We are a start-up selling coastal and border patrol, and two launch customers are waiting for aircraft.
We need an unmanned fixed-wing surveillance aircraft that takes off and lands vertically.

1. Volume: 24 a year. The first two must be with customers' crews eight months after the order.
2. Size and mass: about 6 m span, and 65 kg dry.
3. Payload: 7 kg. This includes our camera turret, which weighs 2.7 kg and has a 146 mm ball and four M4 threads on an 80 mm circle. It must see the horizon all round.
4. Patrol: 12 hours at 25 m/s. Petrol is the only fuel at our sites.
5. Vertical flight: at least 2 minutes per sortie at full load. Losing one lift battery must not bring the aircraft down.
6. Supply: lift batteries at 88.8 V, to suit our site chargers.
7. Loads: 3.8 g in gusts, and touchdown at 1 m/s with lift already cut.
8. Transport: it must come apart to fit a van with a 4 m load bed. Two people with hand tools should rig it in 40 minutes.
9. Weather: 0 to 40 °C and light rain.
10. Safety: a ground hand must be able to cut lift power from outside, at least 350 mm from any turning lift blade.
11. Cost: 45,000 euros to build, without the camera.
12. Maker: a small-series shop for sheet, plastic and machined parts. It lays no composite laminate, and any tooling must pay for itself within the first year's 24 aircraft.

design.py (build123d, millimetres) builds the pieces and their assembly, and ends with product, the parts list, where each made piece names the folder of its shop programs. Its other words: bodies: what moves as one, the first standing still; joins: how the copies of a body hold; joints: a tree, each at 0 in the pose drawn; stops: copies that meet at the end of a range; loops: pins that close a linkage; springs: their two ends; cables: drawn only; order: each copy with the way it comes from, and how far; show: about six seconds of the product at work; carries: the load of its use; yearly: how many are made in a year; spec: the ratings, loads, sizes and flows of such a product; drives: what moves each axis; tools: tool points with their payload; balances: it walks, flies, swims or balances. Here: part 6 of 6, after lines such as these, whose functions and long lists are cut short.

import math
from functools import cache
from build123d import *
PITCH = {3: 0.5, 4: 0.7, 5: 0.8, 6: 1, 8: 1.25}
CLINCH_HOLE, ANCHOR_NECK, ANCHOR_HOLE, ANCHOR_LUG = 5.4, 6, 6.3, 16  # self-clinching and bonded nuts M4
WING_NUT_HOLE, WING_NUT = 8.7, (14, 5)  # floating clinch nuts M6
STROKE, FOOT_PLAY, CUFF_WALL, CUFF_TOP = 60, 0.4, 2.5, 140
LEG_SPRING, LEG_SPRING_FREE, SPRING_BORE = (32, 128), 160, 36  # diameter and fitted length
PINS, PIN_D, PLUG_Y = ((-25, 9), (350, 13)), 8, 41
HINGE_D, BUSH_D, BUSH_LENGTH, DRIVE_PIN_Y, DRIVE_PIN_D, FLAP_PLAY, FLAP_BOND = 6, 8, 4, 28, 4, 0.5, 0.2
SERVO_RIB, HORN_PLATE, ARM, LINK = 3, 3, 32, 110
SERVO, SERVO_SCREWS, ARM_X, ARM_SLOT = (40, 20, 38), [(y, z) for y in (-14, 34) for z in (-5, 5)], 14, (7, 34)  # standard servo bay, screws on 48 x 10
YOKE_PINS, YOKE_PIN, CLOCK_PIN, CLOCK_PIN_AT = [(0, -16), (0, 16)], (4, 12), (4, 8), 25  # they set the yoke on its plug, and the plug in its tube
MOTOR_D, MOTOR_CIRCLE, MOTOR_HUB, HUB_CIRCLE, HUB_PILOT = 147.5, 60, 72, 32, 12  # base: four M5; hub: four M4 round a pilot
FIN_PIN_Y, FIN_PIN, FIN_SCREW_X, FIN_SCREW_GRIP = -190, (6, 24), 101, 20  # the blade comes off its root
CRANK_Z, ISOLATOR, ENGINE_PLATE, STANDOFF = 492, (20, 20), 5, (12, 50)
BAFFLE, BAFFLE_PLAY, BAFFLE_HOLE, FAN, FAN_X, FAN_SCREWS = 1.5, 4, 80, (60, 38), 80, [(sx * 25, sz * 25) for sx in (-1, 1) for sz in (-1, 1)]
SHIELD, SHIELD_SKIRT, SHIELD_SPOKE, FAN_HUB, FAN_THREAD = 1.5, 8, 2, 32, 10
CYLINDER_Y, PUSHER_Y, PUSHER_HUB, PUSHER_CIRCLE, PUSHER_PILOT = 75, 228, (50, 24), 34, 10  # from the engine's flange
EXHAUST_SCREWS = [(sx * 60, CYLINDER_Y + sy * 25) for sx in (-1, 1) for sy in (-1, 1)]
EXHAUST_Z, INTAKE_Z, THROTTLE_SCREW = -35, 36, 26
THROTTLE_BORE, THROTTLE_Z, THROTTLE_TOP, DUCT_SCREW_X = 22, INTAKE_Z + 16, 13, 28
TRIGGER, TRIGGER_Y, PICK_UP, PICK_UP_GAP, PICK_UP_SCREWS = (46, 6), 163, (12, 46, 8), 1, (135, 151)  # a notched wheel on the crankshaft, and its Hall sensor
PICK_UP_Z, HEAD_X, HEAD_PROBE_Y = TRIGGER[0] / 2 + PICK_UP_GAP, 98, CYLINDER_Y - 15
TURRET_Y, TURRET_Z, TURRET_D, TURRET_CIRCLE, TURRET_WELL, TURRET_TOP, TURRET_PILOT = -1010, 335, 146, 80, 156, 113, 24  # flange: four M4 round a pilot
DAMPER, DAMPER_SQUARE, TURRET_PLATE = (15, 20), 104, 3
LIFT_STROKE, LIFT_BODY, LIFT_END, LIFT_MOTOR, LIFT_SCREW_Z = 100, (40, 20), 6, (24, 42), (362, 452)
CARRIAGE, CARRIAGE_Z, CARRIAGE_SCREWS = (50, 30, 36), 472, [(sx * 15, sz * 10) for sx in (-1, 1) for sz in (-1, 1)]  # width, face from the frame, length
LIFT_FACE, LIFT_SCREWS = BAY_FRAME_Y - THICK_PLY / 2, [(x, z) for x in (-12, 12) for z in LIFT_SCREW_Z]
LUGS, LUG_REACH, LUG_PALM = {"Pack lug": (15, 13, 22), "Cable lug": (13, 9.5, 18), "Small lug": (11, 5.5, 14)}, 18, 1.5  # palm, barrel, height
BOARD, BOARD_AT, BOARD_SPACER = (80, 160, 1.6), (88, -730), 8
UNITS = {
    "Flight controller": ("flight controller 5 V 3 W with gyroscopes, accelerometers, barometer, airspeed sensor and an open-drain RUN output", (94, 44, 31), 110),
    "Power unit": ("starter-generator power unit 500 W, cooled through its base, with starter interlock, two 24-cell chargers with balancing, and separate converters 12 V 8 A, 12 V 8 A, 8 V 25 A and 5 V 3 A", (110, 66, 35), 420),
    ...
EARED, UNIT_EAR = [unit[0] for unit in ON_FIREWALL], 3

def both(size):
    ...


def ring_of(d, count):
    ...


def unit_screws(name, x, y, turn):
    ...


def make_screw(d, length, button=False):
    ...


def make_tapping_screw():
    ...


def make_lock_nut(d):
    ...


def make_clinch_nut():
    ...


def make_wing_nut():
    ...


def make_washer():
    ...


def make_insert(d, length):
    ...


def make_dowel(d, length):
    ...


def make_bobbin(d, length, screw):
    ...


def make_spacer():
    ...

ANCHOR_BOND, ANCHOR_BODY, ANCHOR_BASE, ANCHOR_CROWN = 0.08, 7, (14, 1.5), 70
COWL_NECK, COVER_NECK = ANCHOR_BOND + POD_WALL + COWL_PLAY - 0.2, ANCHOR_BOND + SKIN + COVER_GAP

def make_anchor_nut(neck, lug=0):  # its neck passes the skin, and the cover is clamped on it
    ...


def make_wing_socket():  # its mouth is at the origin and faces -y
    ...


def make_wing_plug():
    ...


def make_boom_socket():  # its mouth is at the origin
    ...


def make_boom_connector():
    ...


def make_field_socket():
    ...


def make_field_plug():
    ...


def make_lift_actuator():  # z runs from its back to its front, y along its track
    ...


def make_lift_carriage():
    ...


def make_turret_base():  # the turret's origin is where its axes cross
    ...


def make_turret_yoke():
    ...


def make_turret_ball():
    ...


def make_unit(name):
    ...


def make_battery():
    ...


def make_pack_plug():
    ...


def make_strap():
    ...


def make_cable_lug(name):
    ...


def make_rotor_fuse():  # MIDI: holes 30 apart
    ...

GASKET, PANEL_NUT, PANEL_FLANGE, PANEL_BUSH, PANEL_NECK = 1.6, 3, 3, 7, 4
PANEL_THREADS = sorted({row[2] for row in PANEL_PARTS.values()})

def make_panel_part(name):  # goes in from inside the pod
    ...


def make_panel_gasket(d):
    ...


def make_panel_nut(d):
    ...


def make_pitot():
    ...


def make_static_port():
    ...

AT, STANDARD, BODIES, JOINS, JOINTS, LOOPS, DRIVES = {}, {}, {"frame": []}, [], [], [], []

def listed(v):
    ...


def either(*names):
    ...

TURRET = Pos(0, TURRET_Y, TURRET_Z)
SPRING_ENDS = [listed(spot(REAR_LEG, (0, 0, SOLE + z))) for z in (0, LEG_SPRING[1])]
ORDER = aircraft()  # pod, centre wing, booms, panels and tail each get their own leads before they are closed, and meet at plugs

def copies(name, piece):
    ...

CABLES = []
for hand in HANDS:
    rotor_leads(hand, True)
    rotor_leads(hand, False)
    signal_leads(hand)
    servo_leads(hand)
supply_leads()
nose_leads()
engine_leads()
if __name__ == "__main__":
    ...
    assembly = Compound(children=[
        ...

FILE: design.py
        *copies("Field socket", make_field_socket()),  # Field socket
        *copies("Field plug", make_field_plug()),  # Field plug
        *copies("Wing socket", make_wing_socket()),  # Wing socket
        *copies("Wing plug", make_wing_plug()),  # Wing plug
        *copies("Boom socket", make_boom_socket()),  # Boom socket
        *copies("Boom connector", make_boom_connector()),  # Boom connector
        *copies("Lift actuator", make_lift_actuator()),  # Lift actuator
        *copies("Lift carriage", make_lift_carriage()),  # Lift carriage
        *copies("Turret base", make_turret_base()),  # Turret base
        *copies("Turret yoke", make_turret_yoke()),  # Turret yoke
        *copies("Turret ball", make_turret_ball()),  # Turret ball
        *copies("Turret damper", make_bobbin(*DAMPER, 4)),  # Turret damper
        *copies("Flight controller", make_unit("Flight controller")),  # Flight controller
        *copies("Power unit", make_unit("Power unit")),  # Power unit
        *copies("Lift switch", make_unit("Lift switch")),  # Lift switch
        *copies("Supply fuse", make_unit("Supply fuse")),  # Supply fuse
        *copies("Fuse block", make_unit("Fuse block")),  # Fuse block
        *copies("Data radio", make_unit("Data radio")),  # Data radio
        *copies("Transponder", make_unit("Transponder")),  # Transponder
        *copies("Backup battery", make_unit("Backup battery")),  # Backup battery
        *copies("Rangefinder", make_unit("Rangefinder")),  # Rangefinder
        *copies("Satellite receiver", make_unit("Satellite receiver")),  # Satellite receiver
        *copies("Engine controller", make_unit("Engine controller")),  # Engine controller
        *copies("Ignition box", make_unit("Ignition box")),  # Ignition box
        *copies("Fuel pump", make_unit("Fuel pump")),  # Fuel pump
        *copies("Lift battery", make_battery()),  # Lift battery
        *copies("Pack plug", make_pack_plug()),  # Pack plug
        *copies("Battery strap", make_strap()),  # Battery strap
        *copies("Pack lug", make_cable_lug("Pack lug")),  # Pack lug
        *copies("Cable lug", make_cable_lug("Cable lug")),  # Cable lug
        *copies("Small lug", make_cable_lug("Small lug")),  # Small lug
        *copies("Rotor fuse", make_rotor_fuse()),  # Rotor fuse
        *copies("Arming plug", make_panel_part("Arming plug")),  # Arming plug
        *copies("Ignition switch", make_panel_part("Ignition switch")),  # Ignition switch
        *copies("Master switch", make_panel_part("Master switch")),  # Master switch
        *copies("Filler", make_panel_part("Filler")),  # Filler
        *copies("Panel gasket 12", make_panel_gasket(12)),  # Panel gasket 12
        *copies("Panel nut 12", make_panel_nut(12)),  # Panel nut 12
        *copies("Panel gasket 20", make_panel_gasket(20)),  # Panel gasket 20
        *copies("Panel nut 20", make_panel_nut(20)),  # Panel nut 20
        *copies("Pitot tube", make_pitot()),  # Pitot tube
        *copies("Static port", make_static_port()),  # Static port
        *copies("Board spacer", make_spacer()),  # Board spacer
        *copies("Anchor nut", make_anchor_nut(COWL_NECK, ANCHOR_LUG)),  # Anchor nut
        *copies("Flat anchor nut", make_anchor_nut(COVER_NECK)),  # Flat anchor nut
        *copies("Wing nut", make_wing_nut()),  # Wing nut
        *copies("Button screw M4x8", make_screw(4, 8, True)),  # Button screw M4x8
        *copies("Button screw M4x10", make_screw(4, 10, True)),  # Button screw M4x10
        *copies("Clinch nut M4", make_clinch_nut()),  # Clinch nut M4
        *copies("Dowel 4x8", make_dowel(*CLOCK_PIN)),  # Dowel 4x8
        *copies("Dowel 4x12", make_dowel(*YOKE_PIN)),  # Dowel 4x12
        *copies("Drive pin", make_dowel(DRIVE_PIN_D, 40)),  # Drive pin
        *copies("Fin pin", make_dowel(*FIN_PIN)),  # Fin pin
        *copies("Incidence pin", make_dowel(PIN_D, 24)),  # Incidence pin
        *copies("Insert M4", make_insert(4, 6)),  # Insert M4
        *copies("Insert M6", make_insert(6, 10)),  # Insert M6
        *copies("Lock nut M3", make_lock_nut(3)),  # Lock nut M3
        *copies("Lock nut M4", make_lock_nut(4)),  # Lock nut M4
        *copies("Lock nut M5", make_lock_nut(5)),  # Lock nut M5
        *copies("Screw M3x5", make_screw(3, 5)),  # Screw M3x5
        *copies("Screw M3x6", make_screw(3, 6)),  # Screw M3x6
        *copies("Screw M3x8", make_screw(3, 8)),  # Screw M3x8
        *copies("Screw M3x10", make_screw(3, 10)),  # Screw M3x10
        *copies("Screw M3x12", make_screw(3, 12)),  # Screw M3x12
        *copies("Screw M3x16", make_screw(3, 16)),  # Screw M3x16
        *copies("Screw M4x8", make_screw(4, 8)),  # Screw M4x8
        *copies("Screw M4x10", make_screw(4, 10)),  # Screw M4x10
        *copies("Screw M4x12", make_screw(4, 12)),  # Screw M4x12
        *copies("Screw M4x16", make_screw(4, 16)),  # Screw M4x16
        *copies("Screw M4x25", make_screw(4, 25)),  # Screw M4x25
        *copies("Screw M4x30", make_screw(4, 30)),  # Screw M4x30
        *copies("Screw M5x8", make_screw(5, 8)),  # Screw M5x8
        *copies("Screw M5x12", make_screw(5, 12)),  # Screw M5x12
        *copies("Screw M5x20", make_screw(5, 20)),  # Screw M5x20
        *copies("Screw M5x40", make_screw(5, 40)),  # Screw M5x40
        *copies("Screw M5x75", make_screw(5, 75)),  # Screw M5x75
        *copies("Screw M6x10", make_screw(6, 10)),  # Screw M6x10
        *copies("Screw M6x12", make_screw(6, 12)),  # Screw M6x12
        *copies("Screw M6x16", make_screw(6, 16)),  # Screw M6x16
        *copies("Screw M6x30", make_screw(6, 30)),  # Screw M6x30
        *copies("Screw M8x80", make_screw(8, 80)),  # Screw M8x80
        *copies("Tapping screw", make_tapping_screw()),  # Tapping screw
        *copies("Washer M6", make_washer()),  # Washer M6
    ])


def made(material, finish, *names):
    return {name: {"folder": name.lower().replace(" ", "_"), "material": material, "finish": finish} for name in names}


def bought(text, material, finish, grams, threads=(), **more):
    return {"bought": text, "material": material, "finish": finish, "grams": grams, **({"threads": list(threads)} if threads else {}), **more}


def tapped(d, points, start, end):
    return [{"male": False, "d": d, "pitch": PITCH[d], "from": [x, y, start], "to": [x, y, end]} for x, y in points]


def fine(d, male, start, end):
    return [{"male": male, "d": d, "pitch": 1, "from": [0, 0, start], "to": [0, 0, end]}]


def bobbin(text, size, screw, grams):
    return bought(text, "silicone", "black rubber", grams, tapped(screw, [(0, 0)], 0, 8.5) + tapped(screw, [(0, 0)], size[1], size[1] - 8.5))


GREY, BLACK, ALLOY, MILD_ALLOY = "#d4d6d8 paint", "black paint", "aluminium 7075-T6", "aluminium 6061-T6"
MOTOR = "brushless outrunner motor 147.5 x 64, 65 KV, 88.8 V, 95 A rated, 136 A peak"
ENGINE_UNIT = "70 cc two-stroke boxer engine 4.7 kW with trigger wheel, brushless starter motor and generator 500 W"
THROTTLE_UNIT = "throttle body 22 mm with injector and 8 V servo actuator"
SERVO_UNIT = "brushless servo 40 x 20 x 38, 8 V 4 A stall, 4 N m, with 32 mm arm and keyed plug"
PUSHROD_UNIT = "pushrod M3 x 110 with two ball rod ends"
LIFT_UNIT = "ball-guided linear actuator, 100 stroke, 150 N, self-locking lead screw, 12 V 12 W gear motor with driver, encoder and limit switches"
TURRET_UNIT = "day and thermal camera turret with a brushless gimbal motor for pan and one for tilt, 12 V 30 W"

PIECES = {
    **made("PC", GREY, *either("pod half", "upper skin", "lower skin"), "Main hatch", "Front hatch", "Centre upper skin", "Centre lower skin", "Tail upper skin", "Tail lower skin",
           "Front housing top", "Front housing bottom", "Rear housing top", "Rear housing bottom", "Aileron half", "Elevator half", "Rudder"),
    **made("PA12", GREY, "Nose cap", "Hatch bridge", "Root fairing", "Cowl", "Rear leg fin", "Rear foot", "Elevator cover", *either("aileron cover", "winglet", "fin root", "fin", "tail corner")),
    **made("PA12", "grey plastic", "Bus base", "Bus cover", "Battery cradle", "Tail boom end", "Intake duct", "Fan chimney", *either("tail doubler")),
    **made("HDPE", "white plastic", "Fuel tank"),
    **made("foam", "white plastic", *either("centre upper core", "centre lower core", "upper core", "lower core"), "Tail nose strip"),  # rigid PVC foam
    **made("foam", "black rubber", "Front tank saddle", "Middle tank saddle", "Rear tank saddle", "Tank pad"),  # closed-cell NBR sponge
    **made("plywood", "plywood", "Bay frame", "Front leg frame", "Rear leg frame", "Deck frame", "Equipment tray", "Power tray",
           "End rib", "Root rib", "Inner hinge rib", "Outer hinge rib", "Inner aileron web", "Outer aileron web", "Tail rib", "Tail web", "Surface rib"),
    **made(ALLOY, GREY, "Front leg", "Lift boom", "Tail boom"),
    **made("aluminium 5052-H32", "aluminium", "Turret carrier"),
    **made(MILD_ALLOY, "aluminium", "Payload rail", "Front wing frame", "Firewall", "Baffle", "Box spar", "Aileron servo rib", "Elevator servo rib", "Turret plate",
           "Drag beam", "Rear motor yoke", "Rear yoke top", "Fan shield", "Heat sink"),
    **made("stainless steel 303", "steel", "Wing pin"),
    **made(ALLOY, "aluminium", "Rear leg strut", "Leg bearer", "Rear wing frame", "Keel longeron", "Side longeron"),
    **made(ALLOY, "aluminium", "Pod rib", "Socket rib", "Boom rib", "Panel spar", "Boom saddle", "Aileron rod", "Elevator rod", "Rudder rod", "Horn",
           "Front motor yoke", "Pin bush", "Boom plug", "Tail boom plug", "Crush sleeve", "Fin spar", "Tail spar", "Engine plate", "Engine standoff"),
    **made(ALLOY, "black anodised aluminium", "Rotor clamp", "Pusher clamp"),
    **made("copper", "copper", "Bus bar"),
    **made("FR4", "green plastic", "Servo board"),
    **STANDARD,
    "Motor stator": bought(MOTOR, "copper", "copper", 1100, tapped(5, ring_of(MOTOR_CIRCLE, 4), 0, 7)),
    "Motor bell": bought(MOTOR, ALLOY, BLACK, 640, tapped(4, ring_of(HUB_CIRCLE, 4), MOTOR_HUB, MOTOR_HUB - 12)),
    "Anticlockwise rotor": bought("carbon propeller 40 x 13.1 inch, anticlockwise", "carbon fibre", BLACK, 240),
    "Clockwise rotor": bought("carbon propeller 40 x 13.1 inch, clockwise", "carbon fibre", BLACK, 240),
    "Motor controller": bought("brushless motor controller 24S 88.8 V 150 A with heat sink, phase socket and keyed signal plug, potted to IP55", MILD_ALLOY, BLACK, 280),
    "Phase plug": bought("keyed latching plug, 3 poles 150 V 150 A", "PA6", "black plastic", 20),
    "Engine case": bought(ENGINE_UNIT, "aluminium A380", "aluminium", 1900, tapped(4, EXHAUST_SCREWS, EXHAUST_Z, EXHAUST_Z + 10)
                          + tapped(4, [(0, CYLINDER_Y + y) for y in both(2 * THROTTLE_SCREW)], INTAKE_Z, INTAKE_Z - 10) + tapped(3, [(0, y) for y in PICK_UP_SCREWS], PICK_UP_Z, PICK_UP_Z - 8)
                          + [{"male": False, "d": 4, "pitch": PITCH[4], "from": [-HEAD_X, HEAD_PROBE_Y, 0], "to": [8 - HEAD_X, HEAD_PROBE_Y, 0]}]),
    "Crankshaft": bought(ENGINE_UNIT, "alloy steel 42CrMo4", "steel", 900, tapped(5, ring_of(PUSHER_CIRCLE, 6), PUSHER_Y, PUSHER_Y - 15)),
    "Muffler": bought("two-into-one silencer for a 70 cc boxer", MILD_ALLOY, "aluminium", 230),
    "Cooling fan": bought("fan 60 x 60 x 38, 12 V 18 W, 29 litres a second, 800 Pa, with M4 inserts in both faces", "PBT-GF30", "black plastic", 130,
                          tapped(4, FAN_SCREWS, 0, FAN_THREAD) + tapped(4, FAN_SCREWS, FAN[1], FAN[1] - FAN_THREAD)),
    "Sink fan": bought("fan 40 x 40 x 28, 12 V 6 W, 11 litres a second, 300 Pa, IP55", "PBT-GF30", "black plastic", 45),
    "Air filter": bought("oiled foam air filter 40 x 34 with 26 mm rubber neck and clip", "foam", "black rubber", 22),
    "Baffle seal": bought("clip-on edge seal with a 4 mm lip for 1.5 mm sheet, joined to a ring", "silicone", "black rubber", 22),
    "Blanking plug": bought("blind grommet for a 12 mm hole in 1.5 mm plate", "silicone", "black rubber", 0.7),
    "Crank sensor": bought("Hall crank position sensor 5 V with keyed plug", "PPS-GF40", "black plastic", 12),
    "Head sensor": bought("cylinder head temperature sensor PT1000 M4 with keyed plug", "stainless steel 304", "steel", 2.5, [{"male": True, "d": 4, "pitch": PITCH[4], "from": [0, 0, 0], "to": [0, 0, -6]}]),
    "Leg spring": bought(f"cellular polyurethane compression spring {LEG_SPRING[0]} x {LEG_SPRING_FREE}, 470 N at {LEG_SPRING[1]} long and 1500 N at {LEG_SPRING[1] - STROKE}", "foam", "yellow rubber", 85),
    "Throttle body": bought(THROTTLE_UNIT, "aluminium A380", "aluminium", 170, tapped(4, [(x, 0) for x in both(2 * DUCT_SCREW_X)], THROTTLE_TOP, THROTTLE_TOP - 9)),
    "Throttle valve": bought(THROTTLE_UNIT, "brass C360", "brass", 10),
    "Pusher": bought("carbon pusher propeller 24 x 12 inch", "carbon fibre", BLACK, 160),
    "Engine isolator": bobbin("silicone isolator 20 x 20, M6 inside both ends", ISOLATOR, 6, 18),
    "Turret damper": bobbin("silicone isolator 15 x 20, M4 inside both ends", DAMPER, 4, 8),
    "Filler": bought("dry-break fuelling coupling M20, bore 8, with cap and earthing socket", MILD_ALLOY, "aluminium", 45, fine(20, True, 0, PANEL_BUSH)),
    "Tank inlet": bought("spin-weld tank inlet with float shut-off and barb", "HDPE", "black plastic", 20),
    "Tank outlet": bought("spin-weld tank outlet with weighted pick-up hose, anti-siphon valve and barb", "HDPE", "black plastic", 20),
    "Tank breather": bought("spin-weld tank breather with riser, roll-over valve and side barb", "HDPE", "black plastic", 20),
    "Vent mast": bought("fuel vent tube 6 x 40 with bonding flange and flame screen", MILD_ALLOY, "aluminium", 3),
    "Servo case": bought(SERVO_UNIT, MILD_ALLOY, BLACK, 72),
    "Servo arm": bought(SERVO_UNIT, ALLOY, "aluminium", 8, [{"male": False, "d": 3, "pitch": PITCH[3], "from": [ARM_X - 1.5, 0, -ARM], "to": [ARM_X + 1.5, 0, -ARM]}]),
    "Pushrod": bought(PUSHROD_UNIT, "stainless steel 304", "steel", 10),
    "Rod end ball": bought(PUSHROD_UNIT, "stainless steel 304", "steel", 1),
    "Grommet": bought("grommet for a 20 mm hole in 3 mm plate", "silicone", "black rubber", 3),
    "Bulkhead grommet": bought("fuel-tight sealing grommet for a 20 mm hole in 2 mm plate", "rubber NBR", "black rubber", 3),

    "Baffle grommet": bought("membrane grommet for a 20 mm hole in 1.5 mm plate", "silicone", "black rubber", 2),
    "Lead liner": bought("cable bush 10 x 8", "PA6", "black plastic", 0.2),
    "Plug liner": bought("cable bush 22 x 20", "PA6", "black plastic", 1),
    "Duct liner": bought("cable bush 25 x 16", "PA6", "black plastic", 1),
    "Hinge bush": bought("sintered bronze bush 6 x 8 x 3", "sintered bronze", "bronze", 0.5),
    "Field socket": bought("keyed blind-mate socket, 6 poles 8 V 5 A", "PBT-GF30", "black plastic", 6),
    "Field plug": bought("keyed blind-mate plug, 6 poles 8 V 5 A", "PBT-GF30", "black plastic", 6),
    "Wing socket": bought("keyed latching socket, 4 poles 150 V 150 A and 16 poles 5 A", "PBT-GF30", "black plastic", 70),
    "Wing plug": bought("keyed latching plug, 4 poles 150 V 150 A and 16 poles 5 A", "PBT-GF30", "black plastic", 55),
    "Boom socket": bought("keyed blind-mate socket floating 1 mm each way, 2 poles 150 V 150 A and 8 poles 5 A", "PBT-GF30", "black plastic", 25),
    "Boom connector": bought("keyed blind-mate plug, 2 poles 150 V 150 A and 8 poles 5 A", "PBT-GF30", "black plastic", 22),
    "Lift actuator": bought(LIFT_UNIT, MILD_ALLOY, "aluminium", 320, tapped(4, LIFT_SCREWS, 0, 8)),
    "Lift carriage": bought(LIFT_UNIT, MILD_ALLOY, BLACK, 70, tapped(4, CARRIAGE_SCREWS, CARRIAGE[1], CARRIAGE[1] - 8.5)),
    "Turret base": bought(TURRET_UNIT, MILD_ALLOY, "dark grey paint", 600, tapped(4, ring_of(TURRET_CIRCLE, 4), TURRET_TOP, TURRET_TOP - 10)),
    "Turret yoke": bought(TURRET_UNIT, MILD_ALLOY, GREY, 800),
    "Turret ball": bought(TURRET_UNIT, MILD_ALLOY, GREY, 1300),
    **{name: bought(text, MILD_ALLOY, "dark grey paint", grams, () if name in EARED else tapped(3, unit_screws(name, 0, 0, 0), 0, 8)) for name, (text, _, grams) in UNITS.items()},
    "Lift battery": bought("lithium polymer pack 24S 88.8 V 8 Ah 30C, 60C burst, with 300 A fuse, protection and thermistor", "PVC", "black plastic", 4100),
    "Pack plug": bought("keyed latching battery plug 150 V 300 A with 15 A auxiliary and balance contacts", "PA6", "red plastic", 80),
    "Battery strap": bought("hook-and-loop strap 25 mm", "fabric", "black fabric", 20, flexible=True),
    **{name: bought(f"sleeved right-angle crimp lug {section} mm2 M6", "copper", "tin", grams) for name, section, grams in zip(LUGS, (35, 10, 4), (13, 7, 3))},
    "Rotor fuse": bought("bolt-down fuse 125 A 125 V in MIDI size", "copper", "tin", 6),
    **{name: bought(text, material, finish, grams, fine(12, True, 0, PANEL_BUSH)) for name, text, material, finish, grams in (
        ("Arming plug", "panel socket 12 mm with keyed, locking arming plug that closes two separate loops, 12 V 1 A", "PA6", "red plastic", 15),
        ("Ignition switch", "two-pole locking toggle switch 12 mm, 28 V 5 A", "stainless steel 304", "steel", 25),
        ("Master switch", "three-pole locking isolator switch 12 mm, 125 V 15 A", "stainless steel 304", "steel", 70))},
    **{f"Panel gasket {d}": bought(f"sealing washer for a {d} mm panel hole", "rubber NBR", "black rubber", d / 25) for d in PANEL_THREADS},
    **{f"Panel nut {d}": bought(f"panel nut M{d} x 1", "brass C360", "steel", d / 6, fine(d, False, 0, PANEL_NUT)) for d in PANEL_THREADS},
    "Pitot tube": bought("plain pitot tube 6 mm", MILD_ALLOY, "aluminium", 5),
    "Static port": bought("flush static port 6 mm with bonding flange and twin barb", MILD_ALLOY, GREY, 2),
    "Wing nut": bought("floating self-clinching nut M6, 0.8 mm each way", "stainless steel 304", "steel", 5, tapped(6, [(0, 0)], -0.9, WING_NUT[1])),
    "Board spacer": bought("hexagon spacer M3 x 8, threaded through", "brass C360", "brass", 1, tapped(3, [(0, 0)], 0, BOARD_SPACER)),
    "Anchor nut": bought("bonded one-lug anchor nut M4 with neck and curved base", "stainless steel 304", "steel", 3, tapped(4, [(0, 0)], -COWL_NECK, ANCHOR_BODY)),
    "Flat anchor nut": bought("bonded anchor nut M4 with neck and flat base", "stainless steel 304", "steel", 3, tapped(4, [(0, 0)], -COVER_NECK, ANCHOR_BODY)),
}

ROTORS = [f"{side} {end} rotor" for side in ("port", "starboard") for end in ("front", "rear")]


def spinning(rotors, pusher):
    return {**dict.fromkeys(ROTORS, rotors), "pusher": pusher}


def controls(roll, pitch, yaw):
    return {"port aileron": roll, "starboard aileron": -roll, "elevator": pitch, "port rudder": yaw, "starboard rudder": yaw}


product = {
    "name": "VTOL fixed-wing surveillance aircraft",
    "yearly": 24,
    "pieces": PIECES,
    "bodies": BODIES,
    "joins": JOINS,
    "joints": JOINTS,
    "stops": [{"joint": "rear leg", "at": 0, "between": ["Leg stop pin-1", "Rear leg fin-1"]}, {"joint": "rear leg", "at": STROKE, "between": ["Rear foot-1", "Rear leg fin-1"]},
              *[{"joint": "turret lift", "at": at, "between": ["Lift carriage-1", "Lift actuator-1"]} for at in (0, LIFT_STROKE)]],
    "springs": [{"copy": "Leg spring-1", "from": ["rear leg", SPRING_ENDS[0]], "to": ["frame", SPRING_ENDS[1]]}],
    "loops": LOOPS,
    "drives": DRIVES,
    "tools": [{"on": "Turret plate-1", "at": listed(TURRET.position), "payload_kg": 7}],
    "balances": True,
    "carries": [{"on": ["Turret plate-1"], "newtons": 69}, {"on": ["Fuel tank-1"], "newtons": 200}],
    "cables": CABLES,
    "order": ORDER,
    "show": [
        {"move": {**controls(20, 25, 25), "turret lift": LIFT_STROKE / 2}, "seconds": 0.8},
        {"move": {**controls(-20, -25, -25), "turret lift": LIFT_STROKE, "throttle": 15, **spinning(180, 180)}, "seconds": 1},
        {"move": {**controls(0, -10, 0), "pan": -90, "tilt": -20, **spinning(1620, 720)}, "seconds": 1.6, "steady": True},
        {"move": {**controls(12, 8, 10), "pan": 30, "tilt": 90, "throttle": 80, **spinning(2700, 2160)}, "seconds": 1.4, "steady": True},
        {"move": {**controls(0, 0, 0), "pan": -50, "tilt": 20, "throttle": 45, **spinning(2880, 3600)}, "seconds": 1.2, "steady": True},
    ],
    "spec": {"size": [6000, None, None], "grams": 65000, "volts": 88.8},
}
